**Project kick-off: battery transfer cart for 5 t**

Our customers run fabrication shops and assembly halls. They move machine frames, moulds and tooling between bays that no single crane covers, and they won't have rails laid in the floor. We need a battery-driven flat cart, guided by one person walking beside it. Plan for 60 a year at a middle price; easy service counts for more than the last saving.

**Load and space**
- Payload 5,000 kg, centred, spread over a base of 1.0 to 1.7 m square.
- Deck no higher than 650 mm. Doorways are 2.3 m wide.
- It must turn round inside a 4.5 m circle.
- Low rail all round, at least 500 mm above the deck. Two opposite sides must open by at least 650 mm for hand loading.
- Whole cart under 2,000 kg, so that a workshop crane can lift it.

**Driving**
- Indoor concrete with joints and small steps; at least 40 mm clear underneath.
- 12 to 20 m/min, and a fully loaded start on a 3% slope.
- 48 V on board, 3,500 W of traction power, and 4 hours of mostly level work per charge.

**Safety and service**
- Any stop, lost radio link or power failure halts the cart and holds it on that slope.
- A dead cart can be towed.
- Battery and electrics can be reached without lifting the cart.

**Given interfaces**
- Charger: 48 V system, 40 A, up to 65 V at the end of charge. Its 120 A connector has two poles and two pilot contacts. The cart must not drive while plugged in.
- Hand controls: a wired pendant (12-pin plug, M24 x 1 nut) and a 433 MHz radio transmitter. Both are supplied separately, and either must work.

Processes and suppliers are open.

---

**What the floor and the load ask**

I take 1,650 kg for the cart, so 6,650 kg or 65 kN rolls. That is 16 kN per wheel. For floor joints I allow 22 kN on one wheel, an estimate to be tested.

- Level running: at 3% rolling resistance, 2,000 N.
- Loaded start on 3%: (2,000 rolling + 2,000 slope + 1,600 to accelerate) N x 0.15 m / 2 = 420 N m per driven wheel.

**1. Turning in 4.5 m: two driven wheels and two casters**

A steered axle on a 1,300 mm wheelbase would need about 67 degrees of mean lock to keep the far corner inside the circle, and its inner wheel would pass 90 degrees. Instead, two fixed rear wheels, 1,500 mm apart, drive and steer by their speed difference. The cart spins about the middle of their axle, and its front corners sweep a radius of 1,911 mm.

**2. Casters that don't fight the spin**

A spin must first swing the casters round. One 130 mm wide wheel would scrub at a mean radius of about 34 mm: 0.7 x 17 kN x 34 mm = 400 N m. Through a 100 mm trail that asks about 1,200 N m of each drive wheel. Two crowned 60 mm wheels roll round each other, so the radius falls to about 20 mm and the scrub to 240 N m. Each drive wheel then needs 240 / 0.1 x 2 x 1.3 / 1.5 x 0.15 + 150 = 774 N m.

The swivel is a bought slewing ring. On the trail, 22 kN tilts it with 2.2 kN m, against 12 kN m rated. The 40 mm axle sees 11 kN x 48 mm, or 84 MPa. Its nut clamps through a bush that slides in one leg and stands 5 mm proud, so tightening doesn't bend the welded fork.

**3. Drive torque and what carries it**

Each drive wheel has a 1,750 W, 1,500 rpm motor and a 94:1 shaft-mounted reducer.

| At each drive wheel | N m |
|---|---|
| Start on slope | 420 |
| Start of a loaded spin | 774 |
| Rated: 11.1 x 94 x 0.85 | 890 |
| Peak, at the 65 A limit | 1,350 |
| Reducer rating | 1,500 |

The wheel runs between two cheeks, with a spherical roller bearing on each side. At 22 kN the C45 shaft bends with 11 kN x 105.5 mm, or 63 MPa through the keyway at 60 mm diameter. Peak torque twists the keyed 50 mm stub with 59 MPa. The reducer's 170 mm torque arm also pushes across the stub with 1,350 / 0.17 = 7.9 kN, which adds about 36 MPa of bending beside the bearing. One bearing locates the shaft; the other slides in its housing, so the welded bracket needs no shims. Spherical bearings also accept cheeks slightly out of line.

**4. A deck 580 mm high**

The caster sets the height: 300 wheel, 16 air, 22 crown, 34 ring, 18 plate above it, 20 pad, 160 beam and 10 deck. Smaller wheels would lower the deck but take floor joints harder.

The main beams are 160 x 65 x 8 channel in S235. If the two beams beside the battery carry everything at mid-span, each sees (24.5 + 2.1) kN x 1.44 m / 4 = 9.6 kN m. That is about 110 MPa through the tray bolt hole. The long beams then see about 49 MPa at a vent hole. Drives and casters share one interface: a 20 mm pad with four M16 on a 250 mm square.

**5. The battery low in the middle**

Twenty-four 2 V, 250 Ah cells give 48 V and 12 kWh, 9.6 of it usable. They weigh 384 kg. A tray hangs them between the axles, and they lift out through a hatch of 936 x 686 mm. With its ribs the hatch weighs about 55 kg, so it has an eye bolt. This stands 45 mm above the deck and must be screwed out before a flat load is set down. Holes in ledges and long beams let charging gas out; the area it needs is still to be worked out.

Level running takes 2,000 N x 0.25 m/s = 500 W at the wheels, under 1 kW from the battery. Four hours allow an average of 2.4 kW.

**6. Electrics in a drawer**

A fixed cabinet would need a large door and an arm's reach under the deck. The control box slides out 300 mm on ball slides, with its lid on top. Its cables hang in loops behind it. The controllers' aluminium plate lies flat on the floor of the box, which sheds their heat.

**7. Stopping, towing and charging**

Each motor has a 20 N m spring-applied brake. Holding on 3% needs 150 N m per wheel; the brake gives 20 x 94 = 1,880. The stop contacts lie in series with two master relays, which feed contactor and controllers. A stop or lost link drops them, and only the start key resets them.

Latching hand releases free the wheels for towing, and a switch under each bars driving while it is released. The charger's pilot contacts cut off both hand controls.

A towed cart can't brake itself, so it needs a rigid drawbar, which a rope can't replace. The drawbar's 25 mm pin goes through a 16 mm eye, welded to the front edges of deck and band. A loaded start on the slope pulls 2,000 + 2,000 + 1,600 = 5,600 N. I take 10 kN, which leaves 4,400 N for the drag of gears and motors. The eye then sees 10,000 / (2 x 22 x 16) = 14 MPa beside its hole, and its two welds 10,000 / (2 x 70 x 3.5) = 20 MPa. A fully sideways pull bends the welds with 10,000 x 35 / (2 x 3.5 x 70² / 6) = 61 MPa; S235 yields at 235. A sign beside it limits towing to 15 m/min, as faster wheels would overspeed the motors.

**8. Rail, gates and skirts**

The rail is 32 x 2.5 mm tube, 601 mm high over its top. Each gate turns on lift-off hinges and shuts with a ball detent pin. The 3 mm skirts unscrew for access to the wheels.

**Making 60 a year**

- Beams, bands, sills: sawn standard sections, drilled or tapped where needed. No tooling.
- Deck, skirts, gussets, brackets: laser-cut plate. Plates that stand in a channel have cut corners to clear its inside radius.
- Tray and box: laser-cut and folded, with bend radii equal to the sheet.
- Wheel cores and housings: sand-cast, then turned. All four housings come from one pattern; only the machining differs. Pockets have 3 degrees of draft.
- Tyres: solid polyurethane rubber, cast onto the cores.
- Shafts, axles, spacers: turned; the drive shaft's seats are ground.
- Pads and skirt threads: tapped after welding, so heat doesn't move them.
- Bought: motors, brakes, reducers, bearings, slewing rings, cells, switchgear, slides, hinges, towing sign, transmitter's box.

**Assembly and service**

1. Weld the frame upside down on the deck plate. Turn it over, then add guardrail and gates. Tap and paint, then stick the towing sign beside its eye.
2. Bolt up the tray, lower the cells in, clamp and link them.
3. Wire the control box on the bench and slide it in.
4. Build drives and casters as units. Bolt them to the pads at 200 N m; the shaft-end bolts take only 75 N m.
5. Lay the cables under the deck, but leave the battery's plus pole open.
6. Fit the skirts and the box's lid, then connect the plus pole. Fit catch, hatch, transmitter's box and gate pins. Test every stop, empty and loaded.

A caster comes off with four bolts, a drive with four bolts and its cables. To change a reducer in place, its motor comes off first.

**Check against the brief**

| Target | Verdict |
|---|---|
| 5,000 kg | To be load-tested; by hand calculation main beams (110 of 235 MPa) and shafts (150 of 305) stay below yield; fatigue at welds, holes and keyways is still to be worked out |
| Base to 1.7 m | Met with the eye bolt out: about 1.9 m inside the rails, 1.85 m beside the transmitter's box |
| Deck to 650 mm | Met: 580 |
| 2.3 m doorways | 2,052 over knob and latches; the width over the skirts' pressure-sensitive edges is still to be checked |
| 4.5 m circle | 3.82 m by geometry; the loaded spin, at 774 of 890 N m, is to be tested |
| Rail 500, openings 650 mm | Met: 601 and 724 |
| Under 2,000 kg | 1,650 estimated; to be weighed. Lifting eyes, and a spreader to keep slings off deck edge and rail, are yet to be calculated |
| 40 mm clear | 50, or about 45 once battery tray and beams sag under load; tyre squash to be tested |
| Joints and small steps | Open: the buyer must give the steps' height, then push and wheel load can be worked out |
| 12 to 20 m/min | Met: 15 |
| Start on 3% | Met with trailing casters: 420 of 890 N m; crosswise ones make it 420 + 2 x 2,400 x 0.15 / 2 = 780, to be tested |
| 48 V, 3,500 W | Met: 24 x 2 V, 2 x 1,750 W |
| 4 hours | Energy suffices on the level; to be tested |
| Stop and hold | Holding torque met; stop chain to be tested |
| Towing | Provided: the brakes release behind the rear skirt, and the front eye bears 10 kN against 5.6 kN and drag; to be tested |
| Service access | Met: hatch and drawer |
| Charger and hand controls | Provided; to be tested |
| Middle price | Not costed; parts and hours must be priced before release |

Weak spots I accept or must settle:

- An emergency stop, lost link or fault drops the brakes at once. Their 1,880 N m exceeds the reducer's 1,500 rating, so the supplier must allow it as a shock load. The shaft's stub bears it: 82 MPa of twist and 50 of bending make about 150, against 305 for normalised C45.
- There is no suspension; only the tyres and the frame's twist even out the wheel loads. Two wheels on a diagonal could bear 65 / 2 = 33 kN each, beyond my 22 kN. Before release the frame's twist must be calculated, or wheels, shafts and casters sized for 33 kN.
- There is no bumper or obstacle sensor, so the operator must watch the path. This need is missed: before release the skirts need pressure-sensitive edges all round that stop the loaded cart within their own give, to be tested. Still to be worked out are the stopping distance that sets their depth, their way round drawer, charge socket and lifting windows and out past lamps, knob and towing eye, and their place in the stop circuit.
- In pendant mode the radio transmitter's stop is dead, so it must be put away. A lidded box, glued to the deck under the left rail, hides it, so that nobody reaches for a dead button. The box takes up to 230 x 80 x 90 mm; the supplied transmitter is to be tried in it.
- Without encoders, straight travel depends on trimming.
- At full motor power the battery lasts little over two hours.

The model doesn't yet have the skirts' pressure-sensitive edges.

design.py (build123d, millimetres) builds the pieces and their assembly, and ends with product, the parts list, where each made piece names the folder of its shop programs. Its other words: bodies: what moves as one, the first standing still; joins: how the copies of a body hold; joints: a tree, each at 0 in the pose drawn; stops: copies that meet at the end of a range; couples: gears, screws, belts and cables; rolls: how it runs on the floor; cables: drawn only; order: each copy with the way it comes from, and how far; show: about six seconds of the product at work; along: threaded on before the wire is fixed; carries: the load of its use; yearly: how many are made in a year; spec: the ratings, loads, sizes and flows of such a product; drives: what moves each axis; tools: tool points with their payload; harnesses: wires and cables with their ends, holds and runs, cut to length. Part 1 of 4:

FILE: design.py
"""Trackless battery transfer cart for 5 t: welded frame, guardrail with two gates, two drive wheels, two casters.

x runs across, y forward and z up. The controls are on the left (-x), the drive wheels at the rear (-y).
"""
import math

from build123d import *


# ---------------------------------------------------------------- body
DECK, DECK_Z, DECK_T, CORNER_R, CLEARANCE = 2000, 580, 10, 50, 50
HALF, UNDER, STRAIGHT = DECK / 2, DECK_Z - DECK_T, DECK - 2 * CORNER_R
HATCH_X, HATCH_Y, HATCH_GAP, HATCH_EYE_M = 940, 690, 2, 10
RIB_H, RIB_T, RIB_L, RIB_X, RIB_NOSE, RIB_TAPER = 60, 10, 620, 160, 20, 90  # the tapered ends clear the cables on the web
BAND_H, BAND_W, WALL = 90, 45, 5
BAND_Z = UNDER - BAND_H
BEAM_H, BEAM_W, BEAM_T, BEAM_X = 160, 65, 8, 720  # cold-formed channel, EN 10162, drawn without its R12 inside corners
SNIPE, FLANGE_PLAY = 15, 1  # of the plates that stand in the channel
BEAM_Z, WEB_Z = UNDER - BEAM_H, UNDER - BEAM_H / 2
LEDGE, LEDGE_LEG = 20, 50
BAY_X, BAY_Y = HATCH_X / 2 - LEDGE, HATCH_Y / 2 - LEDGE
SILL_H, SILL_W, JAMB_LEG, ANGLE_T, TAB_W, TAB_L = 50, 30, 40, 6, 30, 50
JAMB_L = BAND_Z - CLEARANCE - SILL_H
LIFT_T, LIFT_R, LIFT_X, LIFT_Y, LIFT_Z, LIFT_HOLE, LIFT_DROP = 16, 45, 951, 465, 459, 34, 7
TOW_R, TOW_HOLE, TOW_DROP = 35, 26, 5  # for a 25 mm pin; the drop below the deck's top leaves room for a fillet weld
PAD, PAD_PITCH, PLATE_T, PAD_M = 300, 250, 20, 16
GUSSET_Y, GUSSET_H, GUSSET_NOSE, GUSSET_EDGE = 95, 80, 15, 10  # stiffeners and gussets on each pad, before and behind the axle
PAD_Z = BEAM_Z - PLATE_T
MOUNT_Z = PAD_Z - PLATE_T
WAY_D, WAYS = 30, (590, 630, 670)  # cable holes in the cross beams
BEAM_VENT, LEDGE_VENT, GAS_PITCH = 40, 16, 80  # let the charging gas out of the battery bay
BRIDGE_T, BRIDGE_W, BRIDGE_L, BRIDGE_H, WEB_BRIDGE_H, BRIDGE_FOOT, BRIDGE_R = 3, 20, 60, 70, 20, 35, 4.5
FIT_UP = 0.5  # play of a piece that is welded into another
CLEAR = {3: 3.4, 4: 4.5, 5: 5.5, 6: 6.6, 8: 9, 10: 11, 12: 13.5, 16: 17.5}  # ISO 273 clearance holes

# ---------------------------------------------------------------- skirts
SKIRT_T, SKIRT_L, SKIRT_TOP = 3, STRAIGHT - 4, BAND_Z - 3
SKIRT_IN = HALF - SKIRT_T
SKIRT_M, SKIRT_HOLE, LOW_Z, HIGH_Z, END_SCREW = 6, 7, 73, 450, 935
LOW_SCREWS, HIGH_SCREWS = (-END_SCREW, -530, 0, 530, END_SCREW), (-END_SCREW, 0, END_SCREW)
FRONT_LOW, FRONT_HIGH = (-END_SCREW, 0, 385, END_SCREW), (-END_SCREW, 0, 445, END_SCREW)
OPENING_W, OPENING_Z = 540, 103
JAMB_Y = (OPENING_W + JAMB_LEG) / 2
CONTROL_LOW, CONTROL_HIGH = (-END_SCREW, -495, 155, 560, END_SCREW), (-END_SCREW, -JAMB_Y, JAMB_Y, END_SCREW)
WINDOW_W, WINDOW_Z, WINDOW_R = 134, 374, 22
CHARGE_W, CHARGE_H, CHARGE_Y, CHARGE_Z = 78, 70, -840, 345
SMILE_X, EYE_X, TIP = 277, 59, 4
MOUTH, EYE = (264, 81, -81, -59), (305, 42, 31, 21)  # height of the tips, half width, outer and inner rise
VENT_Y, VENT_Z, VENT_HUB, VENT_WEB = 643, 237, 59, 9
VENT_ARCS = ((72, 95), (120, 127))
VENT_BLOCK = (77, 34, 70)  # width, height, middle above the hub
VENT_WING = ((46, 87), (148, 87), (148, 45), (128, 30), (124, 36), (141, 49), (141, 80), (46, 80))
VENT_TRIM = ((0, -3), (72, -3), (95, 16), (116, 31), (135, 18), (135, 135), (0, 135))
LAMP_X, LAMP_Z, LAMP_D, LAMP_BASE, LENS_D, LAMP_H = -78, 439, 74, 16, 68, 52
LENS_RING, LAMP_LUG, LAMP_LUG_OUT = 34, 18, 4
RATING_W, RATING_H, RATING_T, RATING_Z, RATING_REAR, RATING_SIDE = 120, 80, 1, 526, -851, 811
RIVET_D, RIVET_HOLE, RIVET_PITCH = 3, 3.1, (108, 68)
SIGN_W, SIGN_H, SIGN_T, SIGN_X = 120, 60, 0.5, 110  # beside the towing eye
STOW_AT, STOW_L, STOW_W, STOW_H = (-940, 680), 240, 90, 100  # the transmitter's box, on the deck under the left rail

# ---------------------------------------------------------------- guardrail
TUBE_D, TUBE_WALL, TUBE_BEND = 32, 2.5, 48
TUBE_R, RAIL, TOP_H, MID_H = TUBE_D / 2, HALF - 30, 585, 290
TOP_Z, MID_Z = DECK_Z + TOP_H, DECK_Z + MID_H
EAR = 9  # a coped end stops this far from the axis of the tube that it meets
POST_Y, STILE_Y, GATE_LIFT = 387, 351, 30
SIDE_L = RAIL - POST_Y
POST_L, POST_VENT = TOP_H, 10  # the posts stand on the deck, each over a hole that marks its place and vents the weld
POST_ARM = TUBE_BEND + 2 * TUBE_D  # a butt weld, ground flush, joins the bent post to its mitred rail
HINGE_D, HINGE_L, HINGE_GAP, HINGE_ZS = 16, 37, 1, (685, 1063)
HINGE_BORE, HINGE_PIN, HINGE_PIN_L, HINGE_DEPTH = 10, 9.7, 25, 28
HINGE_Y = -(POST_Y + STILE_Y) / 2
HINGE_X = RAIL + math.sqrt((TUBE_R + HINGE_D / 2 + HINGE_GAP) ** 2 - (POST_Y + HINGE_Y) ** 2)
LATCH_W, LATCH_T, LATCH_HOLE = 24, 8, 10.3  # the post's eye is welded on with the gate shut and the pin in
LATCH_PIN, LATCH_PIN_L, LATCH_HEAD, LATCH_HEAD_H = 10, 52, 14, 8  # through the eyes of gate and post
PULL_RING, PULL_WIRE, LANYARD_D, LANYARD_Y, LANYARD_SAG = 28, 2, 1.2, 450, 70
STOP_D, STOP_L = 12, 40  # the shut gate lies against it, in the inner groove between stile and post
STOP_X = RAIL - math.sqrt((TUBE_R + STOP_D / 2) ** 2 - (POST_Y + HINGE_Y) ** 2)
LATCH_X = RAIL + TUBE_R + LATCH_W / 2

# ---------------------------------------------------------------- wheels
WHEEL_D, WHEEL_W, CORE_D, TRACK, WHEELBASE = 300, 130, 260, 1500, 1300
AXLE_Z, WHEEL_X, AXLE_Y, FACE = WHEEL_D / 2, TRACK / 2, WHEELBASE / 2, WHEEL_W / 2
HUB_D, RIM_BORE, DISC_T, POCKET_DRAFT, POCKET_R = 120, 222, 30, 3, 10
FORK_IN = FACE + 7
FORK_OUT = FORK_IN + PLATE_T
LEAD_IN, SLIP, PRESS, TYRE_EDGE = 1, 0.03, 0.02, 5

# ---------------------------------------------------------------- drive, along the axle from the wheel's middle
SEAT_D, JOURNAL_D, STUB_D, COLLAR_D = 60, 55, 50, 68
HUB_GRIP, SEAT_PILOT = 0.05, 20  # 60 H7/s6 holds 1500 N m at its loosest, without the key; the pilot enters the key before the fit bites
ROLLER_D, ROLLER_W, ROLLER_RACE, ROLLER_AT = 100, 31, 88, 90  # BS2-2211-2RS
ROLLER_END = ROLLER_AT + ROLLER_W
ROLLER_SEAT, JACK_M = ROLLER_D + 0.02, 10  # H7: the standing outer rings slide; two screws jack a housing off its cheek
SPIGOT_D, SPIGOT_PLAY, SPIGOT_L, FLANGE_D, FLANGE_T, BOSS_D, BOSS_L, FLANGE_PCD = 120, 0.15, 12, 196, 16, 124, 58, 160
SEAL_D, SEAL_W, SLEEVE_D = 80, 8, 62
HOUSING_END = FORK_OUT + BOSS_L
# The bearing on the reducer's side locates the shaft within 0.4, between a shoulder and a circlip. The other is free in its housing:
# plate, saw and weld pull leave a bracket up to 2.9 narrow or 4.3 wide, and it still stays 1.1 off its shoulder and 4.7 inside its seat.
SHOULDER, END_FLOAT = ROLLER_END - FORK_OUT, 4
FREE_SHOULDER = SHOULDER + END_FLOAT
CLIP_T, CLIP_W, GROOVE_D, GROOVE_W = 3, 8.4, 103.5, 3.15  # DIN 472 100 x 3
GROOVE_AT = SHOULDER - ROLLER_W - GROOVE_W
HOLLOW_AT, HOLLOW_L, HOLLOW_D = 152, 160, 66
HOLLOW_END = HOLLOW_AT + HOLLOW_L
SHAFT_STEPS = ((STUB_D - SLIP, 2 - HOLLOW_END, 1 - ROLLER_END), (JOURNAL_D + PRESS, 1 - ROLLER_END, -ROLLER_AT), (COLLAR_D, -ROLLER_AT, -FACE),
               (SEAT_D + HUB_GRIP, -FACE, FACE - SEAT_PILOT), (SEAT_D - 2 * SLIP, FACE - SEAT_PILOT, FACE - 1),
               (JOURNAL_D + PRESS, FACE - 1, ROLLER_END - 1))  # diameter, from, to
WHEEL_KEY, STUB_KEY = (18, 11, 110, 7, 0), (14, 9, 125, 5.5, -232)  # DIN 6885 A: width, height, length, depth in the shaft, middle
KEY_AIR = 0.4
END_M, END_THREAD, END_DRILL, END_PLATE_D, END_PLATE_T, LOCK_WASHER_T = 16, 34, 40, 66, 8, 3.4
CHEEK_W, CHEEK_DROP, CHEEK_R, STAY_H, STAY_T, STAY_Y = 220, 100, 30, 80, 10, 90
ARM, ARM_D, ARM_SPIGOT, ARM_L, BUSH_D, BUSH_L = 170, 40, 34, 110, 60, 36
STAGES = ((80, 20, 40, 50), (65, 13, 88, 30), (47, 10, 119, 22))  # from the output: pitch radii of wheel and pinion, place, face width
CENTRES = [sum(wheel + pinion for wheel, pinion, _, _ in STAGES[:k]) for k in range(4)]
CASE_AT, CASE_L, CASE_R, CASE_WALL, ADAPTER_L, TILT = 157, 150, 100, 12, 40, 30
COUNTER_D, INPUT_D = (30, 24), 40
MOTOR_FLANGE, MOTOR_FLANGE_T, MOTOR_SPIGOT, MOTOR_PCD, MOTOR_SHAFT, MOTOR_SHAFT_L = 200, 12, 130, 165, 24, 50  # IEC FF165
MOTOR_D, MOTOR_L, MOTOR_POSTS, BRAKE_D, BRAKE_L, BRAKE_PCD = 146, 290, (20, 95, 235), 130, 50, 112
LEVER_L, LEVER_W, LEVER_T, LEVER_STUDS, LEVER_LIFT = 250, 16, 6, 70, 8  # the hand release points to the rear skirt
SWITCH_AT, SWITCH_L, SWITCH_W, PLUNGER_H = 50, 20, 10, 1.5  # under the lever
MOTOR_AT = CASE_AT + CASE_L + ADAPTER_L
MOTOR_X = WHEEL_X - MOTOR_AT
SHAFTS = [(-AXLE_Y + c * math.cos(math.radians(TILT)), AXLE_Z + c * math.sin(math.radians(TILT))) for c in CENTRES]  # y, z
MOTOR_Y, MOTOR_Z = SHAFTS[-1]

# ---------------------------------------------------------------- caster
# Twin crowned wheels roll round each other as the fork swings. With 17 kN on it and friction 0.7 a caster scrubs 240 N m at most.
SWIVEL_X, TRAIL, LEG_R, LEG_TOP = BEAM_X, 100, 50, 125  # under the long beam's web; the wheels sweep 20 inside the skirts
TWIN_W, TWIN_DISC, TWIN_CROWN = 60, 20, 1.5
TWIN_GAP = (2 * FORK_IN - 2 * TWIN_W) / 3
TWIN_FACE, TWIN_AT = TWIN_W / 2, (TWIN_W + TWIN_GAP) / 2
SLEW_BORE, SLEW_RACE, SLEW_D, SLEW_H, SLEW_RING_H, SLEW_BALL = 143, 196, 249, 34, 29, 14  # 22 kN on the trail tilt it with 2.2 kN m
SLEW_M, SLEW_COUNT, INNER_PCD, OUTER_PCD, NIPPLE_Z, NIPPLE_M = 10, 12, 165, 227, SLEW_RING_H - SLEW_H / 2, 8
PLATE_BORE, PLATE_RECESS, SINK_D, SINK_DEPTH = 190, 2, 18, 11
CROWN_D, CROWN_T, CROWN_PILOT, CROWN_THREAD, CROWN_DRILL = 240, 22, 3, 14, 16.5
CROWN_HOLES = ((-40, 0), (40, 0), (0, -40), (0, 40))  # hold the welded fork on the mill, and drain it
SLEW_TOP = MOUNT_Z + PLATE_RECESS
SLEW_Z = SLEW_TOP - SLEW_H
CROWN_Z = SLEW_Z - CROWN_T
PIN_D, PIN_SPIGOT = 40, 14
NUT_M, NUT_PITCH, NUT_D, NUT_H, THREAD_L, RELIEF_D, RELIEF_L = 35, 1.5, 52, 12, 19, 32.5, 4  # GUK M35x1.5
BALL_D, BALL_W, BALL_SHOULDER, RING_D = 80, 18, 72, 50  # 6208
# Wheels and spacers, 136 long, go into the fork with 8 to spare. The nut clamps them to the leg under the axle's head, through a bush
# that slides in the other leg. Plate and weld pull may take 3.8 of what the bush stands out, so the nut never bends a leg.
BUSH_PROUD = 5
NUT_AT = FORK_OUT + BUSH_PROUD
AXLE_L, AXLE_HEAD, AXLE_HEAD_H, AXLE_FLATS = FORK_OUT + NUT_AT - 2, 54, 12, 46
SLEEVE_PLAY, KEEPER, KEEPER_L = 0.2, 10, 50
RECESS_D, PILOT_D = SLEW_D + SLEEVE_PLAY, SLEW_BORE - SLEEVE_PLAY
BALL_SEAT = BALL_D - PRESS / 2  # M7
LEG_HOLE, BUSH_HOLE = PIN_D + SLEEVE_PLAY, RING_D + SLEEVE_PLAY  # the legs are welded on a mandrel, which holds their holes in line within this play

# ---------------------------------------------------------------- battery
CELL_X, CELL_Y, CELL_H, COLUMNS, ROWS, POST_D, POST_H, TERMINAL_M = 101, 198, 340, 8, 3, 22, 10, 8
POLE = (CELL_Y - CELL_X) / 2
LINK_W, LINK_T, LUG_T = 25, 3, 2
TRAY_T, TRAY_R, TRAY_W, TRAY_L, TRAY_SPAN = 6, 6, ROWS * CELL_Y + 3, COLUMNS * CELL_X + 70, 780
TRAY_H, PACK_X = BEAM_Z - CLEARANCE, COLUMNS * CELL_X / 2
TRAY_BOLTS, TRAY_BOLT_Y, TRAY_M = (-330, 0, 330), 362, 12
CELL_Z = CLEARANCE + TRAY_T
CELL_TOP = CELL_Z + CELL_H
POLE_Z = CELL_TOP + POST_H
CLAMP_X, CLAMP_BOLT_L, CLAMP_PITCH = PACK_X + 22, 45, (300, 160)  # four bolts in one end of the tray press a plate against the cells
FUSE_X, FUSE_POSTS, FUSE_SCREWS, FUSE_H, FUSE_W, FUSE_L = -425, 60, 114, 32, 40, 94
COVER_T, COVER_Z, COVER_TOP, BARB = 2, 12, 52, 0.5
SOCKET_X, SOCKET_L, SOCKET_W, SOCKET_T, SOCKET_PITCH, HANGER_W, HANGER_T, HANGER_R = 925, 79, 54, 25, 28.6, 50, 8, 12
SOCKET_NOSE, PILOT_W, PILOT_H, CAP_T, CAP_L = 54.5, 14, 10, 3, 14

# ---------------------------------------------------------------- control box
BOX_W, BOX_H, BOX_Z, BOX_T, BOX_R = 514, 208, 113, 2, 2
BOX_L, TRAVEL, TONGUE_L, TONGUE_W, LOCK_M = 400, 300, 55, 50, 6
CLINCH_HOLE = {4: 5.4, 5: 6.4, 6: 8.75}
BOX_X, BACK_X = -HALF + BOX_L / 2, -HALF + BOX_L
LID_H, LID_GAP, LOCK_X, LOCK_D = 25, 0.5, -HALF + 40, 30
PANEL_Z, KNOB_Z, ISOLATOR_Y, GAUGE_Y, STOP_Y, SELECTOR_Y, PENDANT_Y = 205, 259, 170, 80, -10, -95, -178
PANEL_M, PANEL_HOLE, GAUGE_M, GAUGE_HOLE, ISOLATOR_HOLE, ISOLATOR_PITCH, PANEL_DEPTH = 22, 22.5, 52, 52.5, 13, 72, 45
NOSE_M, NOSE_H, PLUG_D, PLUG_H = 24, 18, 34, 22  # the pendant socket's thread, and the bridging plug that caps it while the pendant is out
ISOLATOR_POSTS = (20, 35, 65)  # aside, up, behind the face
CATCH_L, CATCH_W, CATCH_T, CATCH_DROOP, WAVE_T = 69, 28, 4, 10, 0.5
CATCH_Z = CLEARANCE + SILL_H + BAND_Z - HIGH_Z
SLIDE_L, SLIDE_H, SLIDE_X, SLIDE_Z, SLIDE_WEB, SLIDE_M, BAR_H, RUNNER_H = 350, 45, -778, 165, 1.5, 4, 24, 80
RAIL_HOLES, BAR_HOLES, ACCESS_D = [(-150, 0), (0, 0), (150, 0)], [(-125, 0), (25, 0), (125, 0)], 12  # each screw has an access hole opposite
SLIDE_T, SHIM_T = (OPENING_W - BOX_W) / 2, 1  # shims of 0.5 to 2 bring the side space to the slide's 12.7 +0.8
CHASSIS_L, CHASSIS_W, CHASSIS_T, STANDOFF_D, BOARD_STANDOFF_H = 340, 470, 8, 4.2, 16
CHASSIS_HOLES = [(x, y) for x in (-155, 0, 155) for y in (-220, 220)] + [(-155, 80), (110, 80)]
CHASSIS_Z = BOX_Z + BOX_T  # flat on the floor, on heat paste: the whole box sheds the controllers' 124 W at full power, at about 35 K
GEAR_Z = CHASSIS_Z + CHASSIS_T
FOOT_T = 5  # mounting feet of the switchgear
DRIVER_X, DRIVER_YS, DRIVER_L, DRIVER_H, DRIVER_PITCH = -785, (20, 140), 124, 50, (138, 90)
DRIVER_POSTS = {"B+": (-45, 0), "B-": (-5, 0), "M1": (45, -25), "M2": (45, 25)}
DRIVER_PLUG = (20, -42)
CONTACTOR_AT, CONTACTOR_PITCH, CONTACTOR_POST = (-895, 10), 92, 20
AUX_X, AUX_W, AUX_L, AUX_H = 28, 10, 30, 20  # the contactor's auxiliary switch
TAP_AT, TAP_L, TAP_W, TAP_H = 40, 40, 20, 14  # the precharge fuse, which is bolted to the plus bus bar
HOLDER_POST, HOLDER_PITCH, HOLDER_W = 15, 76, 26  # of the control fuse, which a cell link feeds from the contactor
HOLDER_AT = (CONTACTOR_AT[0], CONTACTOR_AT[1] + CONTACTOR_POST + CELL_X + HOLDER_POST)
TERMINAL_Z = GEAR_Z + DRIVER_H + POST_H
RADIO_AT, RADIO_PITCH, RADIO_L, RADIO_H = (-660, -150), 92, 50, 36
AERIAL_Y, AERIAL_L, AERIAL_M, AERIAL_FOOT, AERIAL_SHANK, AERIAL_HOLE = -200, 110, 10, 5, 12, 17  # a whip on the lid, in the mouth of the control opening
BOARD_AT, BOARD_L, BOARD_W, BOARD_T, BOARD_HOLE = (-815, -135), 180, 140, 1.6, 3.2
BOARD_HOLES = [(x, y) for x in (-84, 0, 84) for y in (-64, 0, 64) if x or y]
BOARD_Z = CHASSIS_Z + BOARD_STANDOFF_H
KEYS = ("START", "FWD", "BACK", "LEFT", "RIGHT")
SOCKETS = {  # on the relay board: reference, JST family, x, y, turn, nets from pin 1 on
    "supply": ("J1", "VH", -66, 61, 0, ("CONTROL", "GND", "LINK")),
    "contactor": ("J2", "XH", -22, 61, 0, ("COIL", "GND")),
    "left controller": ("J3", "XH", 19, 61, 0, ("ENABLE", "GND", "L_FWD", "L_REV", "L_SPEED", "FREE", "READY1")),
    "right controller": ("J4", "XH", 45, 61, 0, ("ENABLE", "GND", "R_FWD", "R_REV", "R_SPEED", "READY1", "READY2")),
    "charge pilot": ("J5", "VH", 81, -13, 90, ("FEED", "CHARGE")),
    "rear lamp": ("J6", "VH", 81, 42, 90, ("RUN", None, "GND")),
    "front lamp": ("J7", "VH", 81, 20, 90, ("RUN", None, "GND")),
    "radio": ("J8", "XH", 81, -42, 90, ("RADIO", "GND", "STOP1", "STOP2", "RETURN2", *KEYS, "R_POT")),  # its stop contacts: STOP1-STOP2, RETURN2-GND
    "gauge": ("J9", "XH", -81, 50, 90, ("KEY", None, "GND")),
    "stop": ("J10", "VH", -81, 31, 90, ("KEY", None, None, "ARMED")),
    "selector": ("J11", "VH", -81, -15, 90, ("FUSED", "KEY", "FREE", "PENDANT", "RADIO")),
    "pendant": ("J12", "XH", -81, -43, 90, ("PENDANT", "GND", "LEVER2", "STOP1", "RETURN1", "RETURN2", *KEYS, "P_POT")),  # LEVER2-STOP1, RETURN1-RETURN2
    "auxiliary": ("J13", "XH", -34, 48, 0, ("SAFE", "ENABLE", "AT_REST", "OPENED")),  # the contactor's make contact, then its break contact
    "left release": ("J14", "VH", 62, 61, 0, ("MASTER", "LEVER1")),
    "right release": ("J15", "VH", 73, 61, 0, ("LEVER1", "LEVER2")),
    "radio off": ("J16", "XH", -81, 13, 90, ("STOP1", "STOP2", None, "RETURN2", "GND"))}  # the selector's third and fourth poles, closed on pendant
MOUNT_W, MOUNT_H = 19, 5  # tie mounts
GLAND_Z, GLAND_M, MOTOR_GLAND_M, GLAND_L = 240, 20, 25, 26
GLANDS = {"plus": 228, "minus": 190, "right": 140, "left": 20, "rear": -60, "front": -100, "pilot": -140}  # y
GLAND_SIZES = [MOTOR_GLAND_M if use in ("left", "right") else GLAND_M for use in GLANDS]
BATTERY_CABLE, DRIVE_BUNDLE, CHARGE_BUNDLE, LAMP_CABLE, COAX = 10.1, 15.2, 20.8, 6.4, 2.8

X, Y, Z = Vector(1, 0, 0), Vector(0, 1, 0), Vector(0, 0, 1)
SIDES = (-1, 1)
CUT = Mode.SUBTRACT
ON_BASE = (Align.CENTER, Align.MIN)


# ================================================================ features that many pieces share
def boss(d, z0, z1, at=((0, 0),), mode=Mode.ADD):
    """Cylinders along z on the part that is being built."""
    with Locations(*[(x, y, (z0 + z1) / 2) for x, y in at]):
        Cylinder(d / 2, abs(z1 - z0), mode=mode)


def hole(d, z0, z1, at=((0, 0),)):
    boss(d, z0, z1, at, CUT)


def cross_boss(d, y0, y1, at, mode=Mode.ADD):
    """Cylinders along y, at places (x, z)."""
    with Locations(*[(x, (y0 + y1) / 2, z) for x, z in at]):
        Cylinder(d / 2, abs(y1 - y0), rotation=(90, 0, 0), mode=mode)


def cross_hole(d, y0, y1, at):
    cross_boss(d, y0, y1, at, CUT)


def block(length, width, z0, z1, at=((0, 0),), mode=Mode.ADD):
    with Locations(*[(x, y, (z0 + z1) / 2) for x, y in at]):
        Box(length, width, abs(z1 - z0), mode=mode)


def hexagon(flats, z0, z1):
    with BuildSketch(Plane.XY.offset(z0)) as sketch:
        RegularPolygon(flats / 2, 6, major_radius=False)
    extrude(sketch.sketch, z1 - z0)


def rims(part, *places):
    """The circular edges of the given diameters and heights."""
    return [e for e in part.edges().filter_by(GeomType.CIRCLE)
            if any(abs(2 * e.radius - d) < 0.001 and abs(e.arc_center.Z - z) < 0.001 for d, z in places)]


def grid(pitch_x, pitch_y, x=0, y=0):
    """The corners of a rectangle, or a pair if one pitch is 0."""
    return sorted({(x + i * pitch_x / 2, y + j * pitch_y / 2) for i in SIDES for j in SIDES})


def polar(radius, angle):
    return radius * math.cos(math.radians(angle)), radius * math.sin(math.radians(angle))


def bolt_circle(d, count=4, start=45):
    return [polar(d / 2, start + 360 * k / count) for k in range(count)]


def channel(height, width, wall, length):
    """A channel along z, its back on y = 0 and its toes toward +y."""
    with BuildSketch() as section:
        Rectangle(height, width, align=ON_BASE)
        with Locations((0, wall)):
            Rectangle(height - 2 * wall, width, align=ON_BASE, mode=CUT)
    extrude(section.sketch, length / 2, both=True)


def angle_bar(width, height, length):
    """An angle along z, its legs along +x and +y."""
    with BuildSketch() as section:
        Rectangle(width, ANGLE_T, align=Align.MIN)
        Rectangle(ANGLE_T, height, align=Align.MIN)
    extrude(section.sketch, length / 2, both=True)


def rail_tube(*corners):
    """Tube through the corners, which lie in the xy plane."""
    with BuildLine() as path:
        FilletPolyline(*corners, radius=TUBE_BEND) if len(corners) > 2 else Line(*corners)
    with BuildSketch(Plane(Vector(corners[0]), x_dir=Z, z_dir=Vector(corners[1]) - Vector(corners[0]))) as section:
        Circle(TUBE_R)
        Circle(TUBE_R - TUBE_WALL, mode=CUT)
    sweep(section.sketch, path.wire())


def mitre(x, along, *others):
    """Cuts a tube's end at x to meet the tubes that leave the same corner in the other directions."""
    for other in others:
        split(bisect_by=Plane((x, 0, 0), z_dir=along - other), keep=Keep.TOP)


def folded(corners, thickness, radius, width, plane=Plane.XY):
    """Sheet with square bends, whose middle line runs through the corners, width wide about the plane."""
    points = [Vector(p) for p in corners]
    normals = [Z.cross(b - a).normalized() for a, b in zip(points, points[1:])]
    offsets = [normals[0], *(a + b for a, b in zip(normals, normals[1:])), normals[-1]]
    with BuildSketch(plane) as section:
        Polygon(*[p + n * thickness / 2 for p, n in zip(points, offsets)], *[p - n * thickness / 2 for p, n in zip(points, offsets)][::-1], align=None)
        for before, corner, after in zip(points, points[1:], points[2:]):
            inward = ((before - corner).normalized() + (after - corner).normalized()) * thickness / 2
            fillet(section.vertices().sort_by_distance(corner + inward)[0], radius)
            fillet(section.vertices().sort_by_distance(corner - inward)[0], radius + thickness)
    extrude(section.sketch, width / 2, both=True)


def ring(bore, outside, length, edge=0):
    with BuildPart() as part:
        boss(outside, 0, length)
        hole(bore, 0, length)
        if edge:
            chamfer(part.edges().filter_by(GeomType.CIRCLE), edge)
    return part.part


# ================================================================ frame
def make_deck():
    with BuildPart() as part:
        with BuildSketch():
            RectangleRounded(DECK, DECK, CORNER_R)
            RectangleRounded(HATCH_X, HATCH_Y, DECK_T, mode=CUT)
        extrude(amount=DECK_T)
        hole(POST_VENT, 0, DECK_T, grid(2 * RAIL, 2 * RAIL) + grid(2 * RAIL, 2 * POST_Y) + grid(0, 2 * RAIL))
    return part.part


def make_hatch():
    with BuildPart() as part:
        with BuildSketch():
            RectangleRounded(HATCH_X - 2 * HATCH_GAP, HATCH_Y - 2 * HATCH_GAP, DECK_T - HATCH_GAP)
        extrude(amount=DECK_T)
        hole(HATCH_EYE_M, 0, DECK_T)
    return part.part


def make_hatch_rib():
    half = ((RIB_L / 2 - RIB_TAPER, -RIB_H), (RIB_L / 2, -RIB_NOSE), (RIB_L / 2, 0))
    with BuildPart() as part:
        with BuildSketch():
            Polygon(*[(side * x, y) for side in SIDES for x, y in half[::side]], align=None)
        extrude(amount=RIB_T, dir=Z)
    return part.part


BEAM_VENTS = [(BEAM_H / 5, k * GAS_PITCH) for k in (-3, -1, 1, 3)]
LEDGE_VENTS = [(LEDGE, k * GAS_PITCH) for k in range(-3, 4)]  # under the gap round the hatch


def make_long_beam():
    with BuildPart() as part:
        channel(BEAM_H, BEAM_W, BEAM_T, DECK - 2 * BAND_W)
        cross_hole(BEAM_VENT, 0, BEAM_T, BEAM_VENTS)
    return part.part


WAY_HOLES = [(0, side * x) for side in SIDES for x in WAYS]
FUSE_HOLES = grid(FUSE_SCREWS, 0, y=FUSE_X)


def make_axle_beam():
    with BuildPart() as part:
        channel(BEAM_H, BEAM_W, BEAM_T, 2 * BEAM_X)
        cross_hole(WAY_D, 0, BEAM_T, WAY_HOLES)
    return part.part


def make_bay_beam():
    """A cross beam with holes for the battery tray and the fuse holder."""
    with BuildPart() as part:
        add(make_axle_beam())
        cross_hole(5, 0, BEAM_T, FUSE_HOLES)
        with BuildSketch(Plane.YZ.offset(-BEAM_H / 2)):
            with Locations(*[(TRAY_BOLT_Y - BAY_Y, x) for x in TRAY_BOLTS]):
                Circle(CLEAR[TRAY_M] / 2)
        extrude(amount=BEAM_T, mode=CUT)
    return part.part


def make_band():
    with BuildPart() as part:
        channel(BAND_H, BAND_W, WALL, STRAIGHT)
    return part.part


def band_rivets(place):
    return grid(RIVET_PITCH[1], RIVET_PITCH[0], BAND_Z + BAND_H / 2 - RATING_Z, place)


def drilled_band(place):
    with BuildPart() as part:
        add(make_band())
        cross_hole(RIVET_HOLE, 0, WALL, band_rivets(place))
    return part.part


def make_rear_band():
    return drilled_band(RATING_REAR)


def make_control_band():
    return drilled_band(RATING_SIDE)


def make_ledge():
    with BuildPart() as part:
        angle_bar(LEDGE_LEG, LEDGE_LEG, 2 * BAY_Y)
        with BuildSketch(Plane.YZ):
            with Locations(*LEDGE_VENTS):
                Circle(LEDGE_VENT / 2)
        extrude(amount=ANGLE_T, mode=CUT)
    return part.part


def in_channel(*outside):
    """A plate whose tongue stands in the long beam, sniped to clear the channel's inside corners."""
    toe, low, high = BEAM_W + FIT_UP, BEAM_T + FLANGE_PLAY, BEAM_H - BEAM_T - FLANGE_PLAY
    with BuildPart() as part:
        with BuildSketch() as sketch:
            Polygon((BEAM_T, low), (toe, low), (toe, 0), *outside, (toe, high), (BEAM_T, high), align=None)
            chamfer(sketch.vertices().group_by(Axis.X)[0], SNIPE)
        extrude(amount=BEAM_T)
    return part.part


def make_outrigger():
    """Carries the cross beam on from the long beam's web to the band, over a wheel pad."""
    band, edge = HALF - BAND_W - BEAM_X, WHEEL_X + PAD / 2 - BEAM_X
    return in_channel((edge, 0), (band, BEAM_H - BAND_H), (band, BEAM_H), (BEAM_W + FIT_UP, BEAM_H))


def make_stiffener():
    """Backs the outer corner of a wheel pad."""
    edge = WHEEL_X + PAD / 2 - GUSSET_EDGE - BEAM_X
    return in_channel((edge, 0), (edge, GUSSET_NOSE))


def make_gusset():
    """Backs the inner corner of a wheel pad, opposite a stiffener."""
    edge = BEAM_X - WHEEL_X + PAD / 2 - GUSSET_EDGE
    with BuildPart() as part:
        with BuildSketch():
            Polygon((0, 0), (edge, 0), (edge, GUSSET_NOSE), (GUSSET_NOSE, GUSSET_H), (0, GUSSET_H), align=None)
        extrude(amount=BEAM_T)
    return part.part


def make_corner():
    with BuildPart() as part:
        with BuildSketch(Plane.XZ):
            with Locations((CORNER_R - WALL, 0)):
                Rectangle(WALL, UNDER - CLEARANCE, align=Align.MIN)
        revolve(axis=Axis.Z, revolution_arc=90)
    return part.part


def sill_holes(screws):
    return [(LOW_Z - CLEARANCE, -place) for place in screws]


def make_sill(screws=LOW_SCREWS):
    with BuildPart() as part:
        angle_bar(SILL_H, SILL_W, STRAIGHT)
        cross_hole(SKIRT_M, 0, ANGLE_T, sill_holes(screws))
    return part.part


def make_front_sill():
    return make_sill(FRONT_LOW)


def make_control_sill():
    return make_sill(CONTROL_LOW)


JAMB_HOLES = grid(0, HIGH_Z - CATCH_Z, x=JAMB_LEG / 2)


def make_jamb():
    with BuildPart() as part:
        angle_bar(JAMB_LEG, JAMB_LEG, JAMB_L)
        cross_hole(SKIRT_M, 0, ANGLE_T, JAMB_HOLES)
    return part.part


def make_skirt_tab():
    with BuildPart() as part:
        block(TAB_W, TAB_L, 0, ANGLE_T, [(0, BAND_Z - HIGH_Z - TAB_L / 2)])
        hole(SKIRT_M, 0, ANGLE_T)
    return part.part


def make_runner():
    """Carries a drawer slide, between a jamb and the long beam."""
    front, rear = -SKIRT_IN + JAMB_LEG - SLIDE_X, BACK_X - SLIDE_X
    with BuildPart() as part:
        with BuildSketch() as sketch:
            with Locations(((front + rear) / 2, 0)):
                Rectangle(rear - front, RUNNER_H)
            with Locations((-BEAM_X - BEAM_W / 2 - SLIDE_X, 0)):
                Rectangle(BEAM_W, BEAM_Z - SLIDE_Z, align=ON_BASE)
            fillet(sketch.vertices().group_by(Axis.Y)[1].sort_by(Axis.X)[1:], RUNNER_H / 4)
        extrude(amount=WALL)
        hole(SLIDE_M, 0, WALL, RAIL_HOLES)
        hole(ACCESS_D, 0, WALL, BAR_HOLES)
    return part.part


def make_lifting_eye():
    """An eye under the band, which runs up behind it as a gusset to the deck and the long beam."""
    band, toe, beam, top = BAND_Z - LIFT_Z, HALF - BAND_W - LIFT_X, BEAM_X + BEAM_W - LIFT_X, UNDER - LIFT_Z
    with BuildPart() as part:
        with BuildSketch():
            with BuildLine():
                CenterArc((0, 0), LIFT_R, 180, 180)
                Polyline((LIFT_R, 0), (LIFT_R, band), (toe, band), (toe, top), (beam, top), (beam, top - 2 * LIFT_T), (-LIFT_R, band), (-LIFT_R, 0))
            make_face()
        extrude(amount=LIFT_T)
        hole(LIFT_HOLE, 0, LIFT_T, [(0, -LIFT_DROP)])
    return part.part


def make_towing_eye():
    """Lies level, its root against the front edges of deck and band."""
    with BuildPart() as part:
        with BuildSketch():
            Rectangle(2 * TOW_R, TOW_R, align=ON_BASE)
            with Locations((0, TOW_R)):
                Circle(TOW_R)
        extrude(amount=LIFT_T)
        hole(TOW_HOLE, 0, LIFT_T, [(0, TOW_R)])
    return part.part


def bridge_line(height):
    half = ((BRIDGE_L / 2, height), (BRIDGE_L / 2, BRIDGE_T / 2), (BRIDGE_L / 2 + BRIDGE_FOOT, BRIDGE_T / 2))
    return [(side * x, y) for side in SIDES for x, y in half[::side]]


def make_tie_bridge(height=BRIDGE_H):
    with BuildPart() as part:
        folded(bridge_line(height), BRIDGE_T, BRIDGE_R, BRIDGE_W)
    return part.part


def make_web_bridge():
    """Low, so that the cells lift out past it."""
    return make_tie_bridge(WEB_BRIDGE_H)


SOCKET_HOLES = grid(0, SOCKET_PITCH)
HANGER_TOP = UNDER - CHARGE_Z - HANGER_T / 2
HANGER_LINE = [(-CHARGE_H / 2, HANGER_T / 2), (HANGER_TOP, HANGER_T / 2), (HANGER_TOP, HANGER_W)]


def make_socket_hanger():
    with BuildPart() as part:
        folded(HANGER_LINE, HANGER_T, HANGER_R, HANGER_W, Plane.YZ)
        hole(6, 0, HANGER_T, SOCKET_HOLES)
    return part.part


PAD_HOLES = grid(PAD_PITCH, PAD_PITCH)


def square_plate(hole_d):
    with BuildPart() as part:
        with BuildSketch():
            RectangleRounded(PAD, PAD, PLATE_T)
        extrude(amount=PLATE_T)
        hole(hole_d, 0, PLATE_T, PAD_HOLES)
    return part.part


def make_wheel_pad():
    return square_plate(PAD_M)


# ================================================================ skirts, drawn as seen from outside, y up from the floor
def skirt_blank(low, high):
    block(SKIRT_L, SKIRT_TOP - CLEARANCE, 0, SKIRT_T, [(0, (SKIRT_TOP + CLEARANCE) / 2)])
    hole(SKIRT_HOLE, 0, SKIRT_T, skirt_screws(low, high))


def skirt_screws(low, high):
    return [(x, LOW_Z) for x in low] + [(x, HIGH_Z) for x in high]


def crescent(height, half, outer, inner):
    with BuildSketch() as sketch:
        with BuildLine():
            ThreePointArc((-half, height), (0, height + outer), (half, height))
            ThreePointArc((TIP - half, height), (0, height + inner), (half - TIP, height))
            for side in SIDES:
                Line((side * half, height), (side * (half - TIP), height))
        make_face()
    return sketch.sketch


def wheel_vent():
    with BuildSketch() as sketch:
        for inner, outer in reversed(VENT_ARCS):
            Circle(outer)
            Circle(inner, mode=CUT)
        Rectangle(VENT_WEB, 3 * VENT_ARCS[1][1], mode=CUT)
        with PolarLocations(sum(VENT_ARCS[1]) / 2, 4, 45):
            Rectangle(2 * VENT_WEB, VENT_WEB, mode=CUT)
        for outline, mode in ((VENT_TRIM, CUT), (VENT_WING, Mode.ADD)):
            for side in SIDES:
                Polygon(*[(side * x, y) for x, y in outline], align=None, mode=mode)
        Circle(VENT_HUB / 2)
        with Locations((0, VENT_BLOCK[2])):
            Rectangle(*VENT_BLOCK[:2])
    return sketch.sketch


def side_openings():
    with BuildSketch() as sketch:
        with Locations(*grid(2 * VENT_Y, 0, y=VENT_Z)):
            add(wheel_vent())
        with Locations(*grid(2 * LIFT_Y, 0, y=SKIRT_TOP)):
            RectangleRounded(WINDOW_W, 2 * (SKIRT_TOP - WINDOW_Z), WINDOW_R)
    return sketch.sketch


def make_end_skirt(low=LOW_SCREWS, high=HIGH_SCREWS):
    mouth, eye = crescent(*MOUTH), crescent(*EYE)
    with BuildPart() as part:
        skirt_blank(low, high)
        with BuildSketch():
            with Locations(*grid(2 * SMILE_X, 0)):
                add(mouth)
                with Locations(*grid(2 * EYE_X, 0)):
                    add(eye)
        extrude(amount=SKIRT_T, mode=CUT)
        hole(PANEL_HOLE, 0, SKIRT_T, [(LAMP_X, LAMP_Z)])
    return part.part


def make_front_skirt():
    return make_end_skirt(FRONT_LOW, FRONT_HIGH)


def make_closed_skirt():
    with BuildPart() as part:
        skirt_blank(LOW_SCREWS, HIGH_SCREWS)
        extrude(side_openings(), SKIRT_T, mode=CUT)
        block(CHARGE_W, CHARGE_H, 0, SKIRT_T, [(CHARGE_Y, CHARGE_Z)], CUT)
    return part.part


def make_control_skirt():
    with BuildPart() as part:
        skirt_blank(CONTROL_LOW, CONTROL_HIGH)
        extrude(side_openings(), SKIRT_T, mode=CUT)
        block(OPENING_W, 2 * (SKIRT_TOP - OPENING_Z), 0, SKIRT_T, [(0, SKIRT_TOP)], CUT)
        hole(SKIRT_HOLE, 0, SKIRT_T, [(JAMB_Y, CATCH_Z)])
    return part.part


def make_rating_plate():
    with BuildPart() as part:
        with BuildSketch():
            RectangleRounded(RATING_W, RATING_H, 3)
        extrude(amount=RATING_T)
        hole(RIVET_HOLE, 0, RATING_T, grid(*RIVET_PITCH))
    return part.part


def make_towing_sign():
    with BuildPart() as part:
        with BuildSketch():
            RectangleRounded(SIGN_W, SIGN_H, 3)
        extrude(amount=SIGN_T)
    return part.part


def make_transmitter_box():
    """Drawn shut, in one with its hinged lid."""
    with BuildPart() as part:
        block(STOW_W, STOW_L, 0, STOW_H)
        block(STOW_W + 4, STOW_L + 4, STOW_H - 15, STOW_H)
        block(STOW_W - 2 * SKIRT_T, STOW_L - 2 * SKIRT_T, SKIRT_T, STOW_H - SKIRT_T, mode=CUT)
    return part.part


def make_catch():
    with BuildPart() as part:
        with BuildSketch():
            with Locations(((CATCH_W - CATCH_L) / 2, 0)):
                RectangleRounded(CATCH_L, CATCH_W, 2)
        extrude(amount=CATCH_T)
        hole(SKIRT_M + 0.3, 0, CATCH_T)
    return part.part


# ================================================================ guardrail and gates
def make_top_rail():
    with BuildPart() as part:
        rail_tube((-RAIL - TUBE_D, 0), (RAIL + TUBE_D, 0))
        for side in SIDES:
            mitre(side * RAIL, -side * X, Y, -Z)
    return part.part


def corner_tube(length):
    with BuildPart() as part:
        rail_tube((-TUBE_D, 0), (length, 0))
        mitre(0, X, Y, -Z)
    return part.part


def make_corner_post():
    return corner_tube(POST_L)


def make_side_top_rail():
    return corner_tube(SIDE_L - POST_ARM)


def make_middle_post():
    with BuildPart() as part:
        rail_tube((EAR, 0), (POST_L, 0))
        hole(TUBE_D, -TUBE_D, TUBE_D)
    return part.part


def coped_rail(span, at_corner):
    """A rail between two posts. At a corner its inner ear is mitred to meet the next rail."""
    with BuildPart() as part:
        rail_tube((EAR, 0), (span - EAR, 0))
        hole(TUBE_D, -TUBE_D, TUBE_D, [(0, 0), (span, 0)])
        if at_corner:
            mitre(0, X, Y)
    return part.part


def make_end_rail():
    return coped_rail(RAIL, True)


def make_side_rail():
    return coped_rail(SIDE_L, True)


def make_gate_bar():
    return coped_rail(2 * STILE_Y, False)


def make_gate_post():
    with BuildPart() as part:
        rail_tube((-POST_ARM, 0), (0, 0), (0, POST_L))
    return part.part


def make_gate_hoop():
    with BuildPart() as part:
        rail_tube((-STILE_Y, GATE_LIFT), (-STILE_Y, TOP_H), (STILE_Y, TOP_H), (STILE_Y, GATE_LIFT))
    return part.part


def hinge_knuckle(z):
    """A drop-shaped barrel, whose nose points along +x to the tube that it is welded to."""
    nose = HINGE_D / 2 + HINGE_GAP
    with BuildSketch(Plane.XY.offset(z)) as section:
        Circle(HINGE_D / 2)
        Polygon(polar(HINGE_D / 2, -45), (nose, -2), (nose, 2), polar(HINGE_D / 2, 45), align=None)
    extrude(section.sketch, HINGE_L)


def make_hinge_pin():
    with BuildPart() as part:
        hinge_knuckle(-HINGE_L)
        boss(HINGE_PIN, 0, HINGE_PIN_L)
        chamfer(rims(part, (HINGE_PIN, HINGE_PIN_L)), LEAD_IN)
    return part.part


def make_hinge_socket():
    with BuildPart() as part:
        hinge_knuckle(0)
        hole(HINGE_BORE, 0, HINGE_DEPTH)
    return part.part


def make_latch_eye():
    with BuildPart() as part:
        with BuildSketch():
            Circle(LATCH_W / 2)
            Rectangle(LATCH_W / 2, LATCH_W, align=(Align.MAX, Align.CENTER))
        extrude(amount=LATCH_T)
        hole(LATCH_HOLE, 0, LATCH_T)
    return part.part


def make_gate_stop():
    with BuildPart() as part:
        Cylinder(STOP_D / 2, STOP_L)
    return part.part


def make_latch_pin():
    with BuildPart() as part:
        boss(LATCH_HEAD, 0, LATCH_HEAD_H)
        boss(LATCH_PIN, -LATCH_PIN_L, 0)
        chamfer(rims(part, (LATCH_HEAD, LATCH_HEAD_H), (LATCH_PIN, -LATCH_PIN_L)), LEAD_IN)
        with Locations((LATCH_PIN / 2 - 1.4, 0, 5 - LATCH_PIN_L)):
            Sphere(1.5)
        with Locations((0, 0, (LATCH_HEAD_H + PULL_RING - PULL_WIRE) / 2)):
            Torus(PULL_RING / 2, PULL_WIRE / 2, rotation=(0, 90, 0))
    return part.part


# ================================================================ wheels
def wheel_casting(face, disc, stock=0, d=CORE_D):
    """Hub, disc and rim, with a drafted pocket in each side, and stock on the faces."""
    lean = math.tan(math.radians(POCKET_DRAFT))
    floor, mouth, top = (face - disc / 2) * lean, -stock * lean, face + stock
    with BuildPart() as part:
        with BuildSketch(Plane.XZ) as section:
            Rectangle(d / 2, 2 * top, align=(Align.MIN, Align.CENTER))
            for side in SIDES:
                Polygon((HUB_D / 2 + mouth, side * top), (HUB_D / 2 + floor, side * disc / 2),
                        (RIM_BORE / 2 - floor, side * disc / 2), (RIM_BORE / 2 - mouth, side * top), align=None, mode=CUT)
            fillet(section.vertices().filter_by_position(Axis.Y, -disc, disc), POCKET_R)
        revolve(axis=Axis.Z)
    return part.part


def keyway_reach(bore, key):
    return bore / 2 + key[1] - key[3] + KEY_AIR


def make_drive_core():
    reach = keyway_reach(SEAT_D, WHEEL_KEY)
    with BuildPart() as part:
        add(wheel_casting(FACE, DISC_T))
        hole(SEAT_D, -FACE, FACE)
        chamfer(rims(part, (SEAT_D, -FACE), (SEAT_D, FACE)), LEAD_IN)
        block(reach, WHEEL_KEY[0], -FACE, FACE, [(reach / 2, 0)], CUT)
    return part.part


def make_caster_core():
    with BuildPart() as part:
        add(wheel_casting(TWIN_FACE, TWIN_DISC))
        hole(BALL_SHOULDER, -TWIN_FACE, TWIN_FACE)
        for side in SIDES:
            hole(BALL_SEAT, side * (TWIN_FACE - BALL_W), side * TWIN_FACE)
        chamfer(rims(part, (BALL_SEAT, -TWIN_FACE), (BALL_SEAT, TWIN_FACE)), LEAD_IN)
    return part.part


def make_tyre():
    with BuildPart() as part:
        boss(WHEEL_D, -FACE, FACE)
        fillet(part.edges().filter_by(GeomType.CIRCLE), TYRE_EDGE)
        hole(CORE_D, -FACE, FACE)
    return part.part


def make_caster_tyre():
    shoulder = WHEEL_D / 2 - TWIN_CROWN
    with BuildPart() as part:
        with BuildSketch(Plane.XZ) as section:
            with BuildLine():
                Polyline((shoulder, TWIN_FACE), (CORE_D / 2, TWIN_FACE), (CORE_D / 2, -TWIN_FACE), (shoulder, -TWIN_FACE))
                ThreePointArc((shoulder, -TWIN_FACE), (WHEEL_D / 2, 0), (shoulder, TWIN_FACE))
            make_face()
            fillet(section.vertices().group_by(Axis.X)[-1], TYRE_EDGE)
        revolve(axis=Axis.Z)
    return part.part


# ================================================================ drive
def make_drive_plate():
    return square_plate(CLEAR[PAD_M])


def make_cheek():
    with BuildPart() as part:
        with BuildSketch() as sketch:
            with Locations((0, -CHEEK_DROP)):
                Rectangle(CHEEK_W, MOUNT_Z - AXLE_Z + CHEEK_DROP, align=ON_BASE)
            fillet(sketch.vertices().group_by(Axis.Y)[0], CHEEK_R)
        extrude(amount=PLATE_T)
        hole(SPIGOT_D, 0, PLATE_T)
        hole(PAD_M, 0, PLATE_T, bolt_circle(FLANGE_PCD))
        hole(ARM_SPIGOT, 0, PLATE_T, [(0, ARM)])
    return part.part


def make_stay():
    with BuildPart() as part:
        Box(STAY_T, STAY_H, 2 * FORK_IN)
    return part.part


def make_torque_pin():
    with BuildPart() as part:
        boss(ARM_D, 0, ARM_L)
        boss(ARM_SPIGOT - FIT_UP, -PIN_SPIGOT, 0)
        chamfer(rims(part, (ARM_D, ARM_L), (ARM_SPIGOT - FIT_UP, -PIN_SPIGOT)), LEAD_IN)
    return part.part


def make_drive_shaft():
    inner, outer = SHAFT_STEPS[0][1], SHAFT_STEPS[-1][2]
    with BuildPart() as part:
        for step in SHAFT_STEPS:
            boss(*step)
        chamfer(rims(part, *[(d, a) for d, a, _ in SHAFT_STEPS[:2]], *[(d, b) for d, _, b in SHAFT_STEPS[-2:]]), LEAD_IN)
        hole(END_M, inner, inner + END_THREAD)
        hole(END_M, outer, outer - END_THREAD)
        hole(END_M - 2, inner, inner + END_DRILL)
        hole(END_M - 2, outer, outer - END_DRILL)
        for d, (width, _, length, depth, middle) in ((SEAT_D, WHEEL_KEY), (STUB_D, STUB_KEY)):
            with BuildSketch(Plane.YZ.offset(d / 2 - depth)):
                with Locations((0, middle)):
                    SlotOverall(length, width, rotation=90)
            extrude(amount=2 * depth, mode=CUT)
    return part.part

def make_key(key):
    width, height, length, _, _ = key
    with BuildPart() as part:
        with BuildSketch(Plane.YZ):
            SlotOverall(length, width, rotation=90)
        extrude(amount=height)
    return part.part


def make_roller_inner():
    """Drawn in one with the rollers, whose spherical track keeps the outer ring on."""
    with BuildPart() as part:
        add(ring(JOURNAL_D, ROLLER_D, ROLLER_W, LEAD_IN))
        with Locations((0, 0, ROLLER_W / 2)):
            Sphere(ROLLER_RACE / 2 - SLIP, mode=Mode.INTERSECT)
    return part.part


def make_roller_outer():
    with BuildPart() as part:
        add(ring(JOURNAL_D, ROLLER_D, ROLLER_W, LEAD_IN))
        with Locations((0, 0, ROLLER_W / 2)):
            Sphere(ROLLER_RACE / 2, mode=CUT)
    return part.part


JACK_HOLES = bolt_circle(FLANGE_PCD, 2, 90)


def flanged_housing(shoulder):
    with BuildPart() as part:
        boss(SPIGOT_D - SPIGOT_PLAY, -SPIGOT_L, 0)
        boss(FLANGE_D, 0, FLANGE_T)
        boss(BOSS_D, FLANGE_T, BOSS_L)
        hole(ROLLER_SEAT, -SPIGOT_L, shoulder)
        hole(SEAL_D, shoulder, BOSS_L)
        chamfer(rims(part, (SPIGOT_D - SPIGOT_PLAY, -SPIGOT_L), (ROLLER_SEAT, -SPIGOT_L), (SEAL_D, BOSS_L), (BOSS_D, BOSS_L), (FLANGE_D, FLANGE_T)), LEAD_IN)
        hole(CLEAR[PAD_M], 0, FLANGE_T, bolt_circle(FLANGE_PCD))
        hole(JACK_M, 0, FLANGE_T, JACK_HOLES)
    return part.part


def make_bearing_housing():
    """Holds the locating bearing."""
    with BuildPart() as part:
        add(flanged_housing(SHOULDER))
        hole(GROOVE_D, GROOVE_AT, GROOVE_AT + GROOVE_W)
    return part.part


def make_free_housing():
    return flanged_housing(FREE_SHOULDER)


def make_circlip():
    middle, gap = (GROOVE_D - CLIP_W) / 2, 24
    with BuildPart() as part:
        add(ring(GROOVE_D - 2 * CLIP_W, GROOVE_D, CLIP_T))
        block(2 * CLIP_W, gap, 0, CLIP_T, [(middle, 0)], CUT)
        hole(3.5, 0, CLIP_T, [polar(middle, side * 20) for side in SIDES])  # for the pliers
    return part.part


WHEEL_SPACER = (JOURNAL_D + SLEEVE_PLAY, COLLAR_D, ROLLER_AT - FACE, LEAD_IN / 2)  # bore, outside, length, chamfer
SEAL_SLEEVE = (STUB_D + SLEEVE_PLAY / 2, SLEEVE_D, HOLLOW_AT - ROLLER_END, LEAD_IN / 2)


def make_wheel_spacer():
    return ring(*WHEEL_SPACER)


def make_seal_sleeve():
    return ring(*SEAL_SLEEVE)


def make_end_plate():
    return ring(CLEAR[END_M], END_PLATE_D, END_PLATE_T)


def make_end_cap():
    with BuildPart() as part:
        boss(SEAL_D, 0, SEAL_W)
        hole(SEAL_D - 5, 0, SEAL_W - 2)
    return part.part


def make_reducer(side):
    """The case: z runs from the wheel's side toward the motor, y is up, and the gear train leans forward."""
    lean = 90 + side * (90 - TILT)
    output, third, second, motor = [polar(c, lean) for c in CENTRES]
    flange = CASE_L + ADAPTER_L
    with BuildPart() as part:
        boss(BUSH_D + 2 * CASE_WALL, 0, BUSH_L, [(0, ARM)])
        block(BUSH_D + 2 * CASE_WALL, ARM, 0, BUSH_L, [(0, ARM / 2)])
        for inset, mode in ((0, Mode.ADD), (CASE_WALL, CUT)):
            with BuildSketch(Plane.XY.offset(inset)):
                with Locations(polar(CENTRES[-1] / 2, lean)):
                    SlotCenterToCenter(CENTRES[-1], 2 * (CASE_R - inset), rotation=lean)
            extrude(amount=CASE_L - 2 * inset, mode=mode)
        boss(MOTOR_SPIGOT, CASE_L, flange, [motor])
        boss(MOTOR_FLANGE, flange - 20, flange, [motor])
        hole(MOTOR_SPIGOT, flange - 4, flange, [motor])
        hole(10, flange - 20, flange, reducer_bolts(side))
        hole(BUSH_D, 0, BUSH_L, [(0, ARM)])
        hole(HOLLOW_D + 0.1, 0, CASE_L, [output])
        for d, place in zip(COUNTER_D, (third, second)):
            hole(d + 0.1, 3, CASE_L - 3, [place])
        hole(INPUT_D + 0.1, CASE_L - CASE_WALL, flange, [motor])
        hole(2 * INPUT_D + 0.1, CASE_L, CASE_L + 18, [motor])
    return part.part


def reducer_bolts(side):
    x0, y0 = polar(CENTRES[-1], 90 + side * (90 - TILT))
    return [(x0 + x, y0 + y) for x, y in bolt_circle(MOTOR_PCD)]


def gear_blank(stage, pinion):
    """A gear of the bought reducer, as its pitch cylinder."""
    *radii, place, width = STAGES[stage]
    boss(2 * radii[pinion] - 0.2, place - width / 2, place + width / 2)


def make_output_gear():
    start, reach = HOLLOW_AT - CASE_AT, keyway_reach(STUB_D, STUB_KEY)
    with BuildPart() as part:
        boss(HOLLOW_D, start, start + HOLLOW_L)
        boss(HOLLOW_D + 3, CASE_WALL + 0.1, CASE_L - CASE_WALL - 0.1)
        gear_blank(0, False)
        hole(STUB_D, start, start + HOLLOW_L)
        block(reach, STUB_KEY[0], start, start + HOLLOW_L, [(reach / 2, 0)], CUT)
    return part.part


def make_countershaft(stage):
    with BuildPart() as part:
        boss(COUNTER_D[stage], 3.1, CASE_L - 3.1)
        gear_blank(stage, True)
        gear_blank(stage + 1, False)
    return part.part


def make_input_pinion():
    flange = CASE_L + ADAPTER_L
    with BuildPart() as part:
        gear_blank(2, True)
        boss(INPUT_D, STAGES[2][2] + STAGES[2][3] / 2 + 2, flange - 5)
        boss(2 * INPUT_D, CASE_L, CASE_L + 18)  # its bearing
        boss(2 * STAGES[2][1] - 2, STAGES[2][2], CASE_L)
        hole(MOTOR_SHAFT, flange - MOTOR_SHAFT_L - 1, flange)
        block(8, 6.6, flange - MOTOR_SHAFT_L, flange, [(0, MOTOR_SHAFT / 2)], CUT)
    return part.part


BRAKE_HOLES = bolt_circle(BRAKE_PCD, 3, 30)


def make_motor():
    aside, up, along = MOTOR_POSTS
    posts = grid(2 * aside, 0, y=along)
    with BuildPart() as part:
        boss(MOTOR_SPIGOT - SLIP, -3.5, 0)
        boss(MOTOR_FLANGE, 0, MOTOR_FLANGE_T)
        boss(MOTOR_D, MOTOR_FLANGE_T, MOTOR_L)
        chamfer(rims(part, (MOTOR_D, MOTOR_L), (MOTOR_SPIGOT - SLIP, -3.5)), LEAD_IN)
        block(76, 30, along - 20, along + 20, [(0, up - POST_H - 15)])
        cross_boss(POST_D, up - POST_H, up, posts)
        cross_hole(TERMINAL_M, up - 18, up, posts)
        hole(100, 25, MOTOR_L - 20)
        hole(MOTOR_SHAFT + 0.1, -3.5, MOTOR_L)
        hole(CLEAR[10], 0, MOTOR_FLANGE_T, bolt_circle(MOTOR_PCD))
        hole(6, MOTOR_L - 14, MOTOR_L, BRAKE_HOLES)
    return part.part


def make_armature():
    with BuildPart() as part:
        boss(MOTOR_SHAFT, -MOTOR_SHAFT_L, MOTOR_L + 25)
        boss(34, 25.1, MOTOR_L - 20.1)
        boss(98, 50, 200)
        boss(64, 215, 255)  # commutator
        block(8, 6, 5 - MOTOR_SHAFT_L, -8, [(0, MOTOR_SHAFT / 2)])
        block(8, 6, MOTOR_L + 2, MOTOR_L + 22, [(0, MOTOR_SHAFT / 2)])
    return part.part
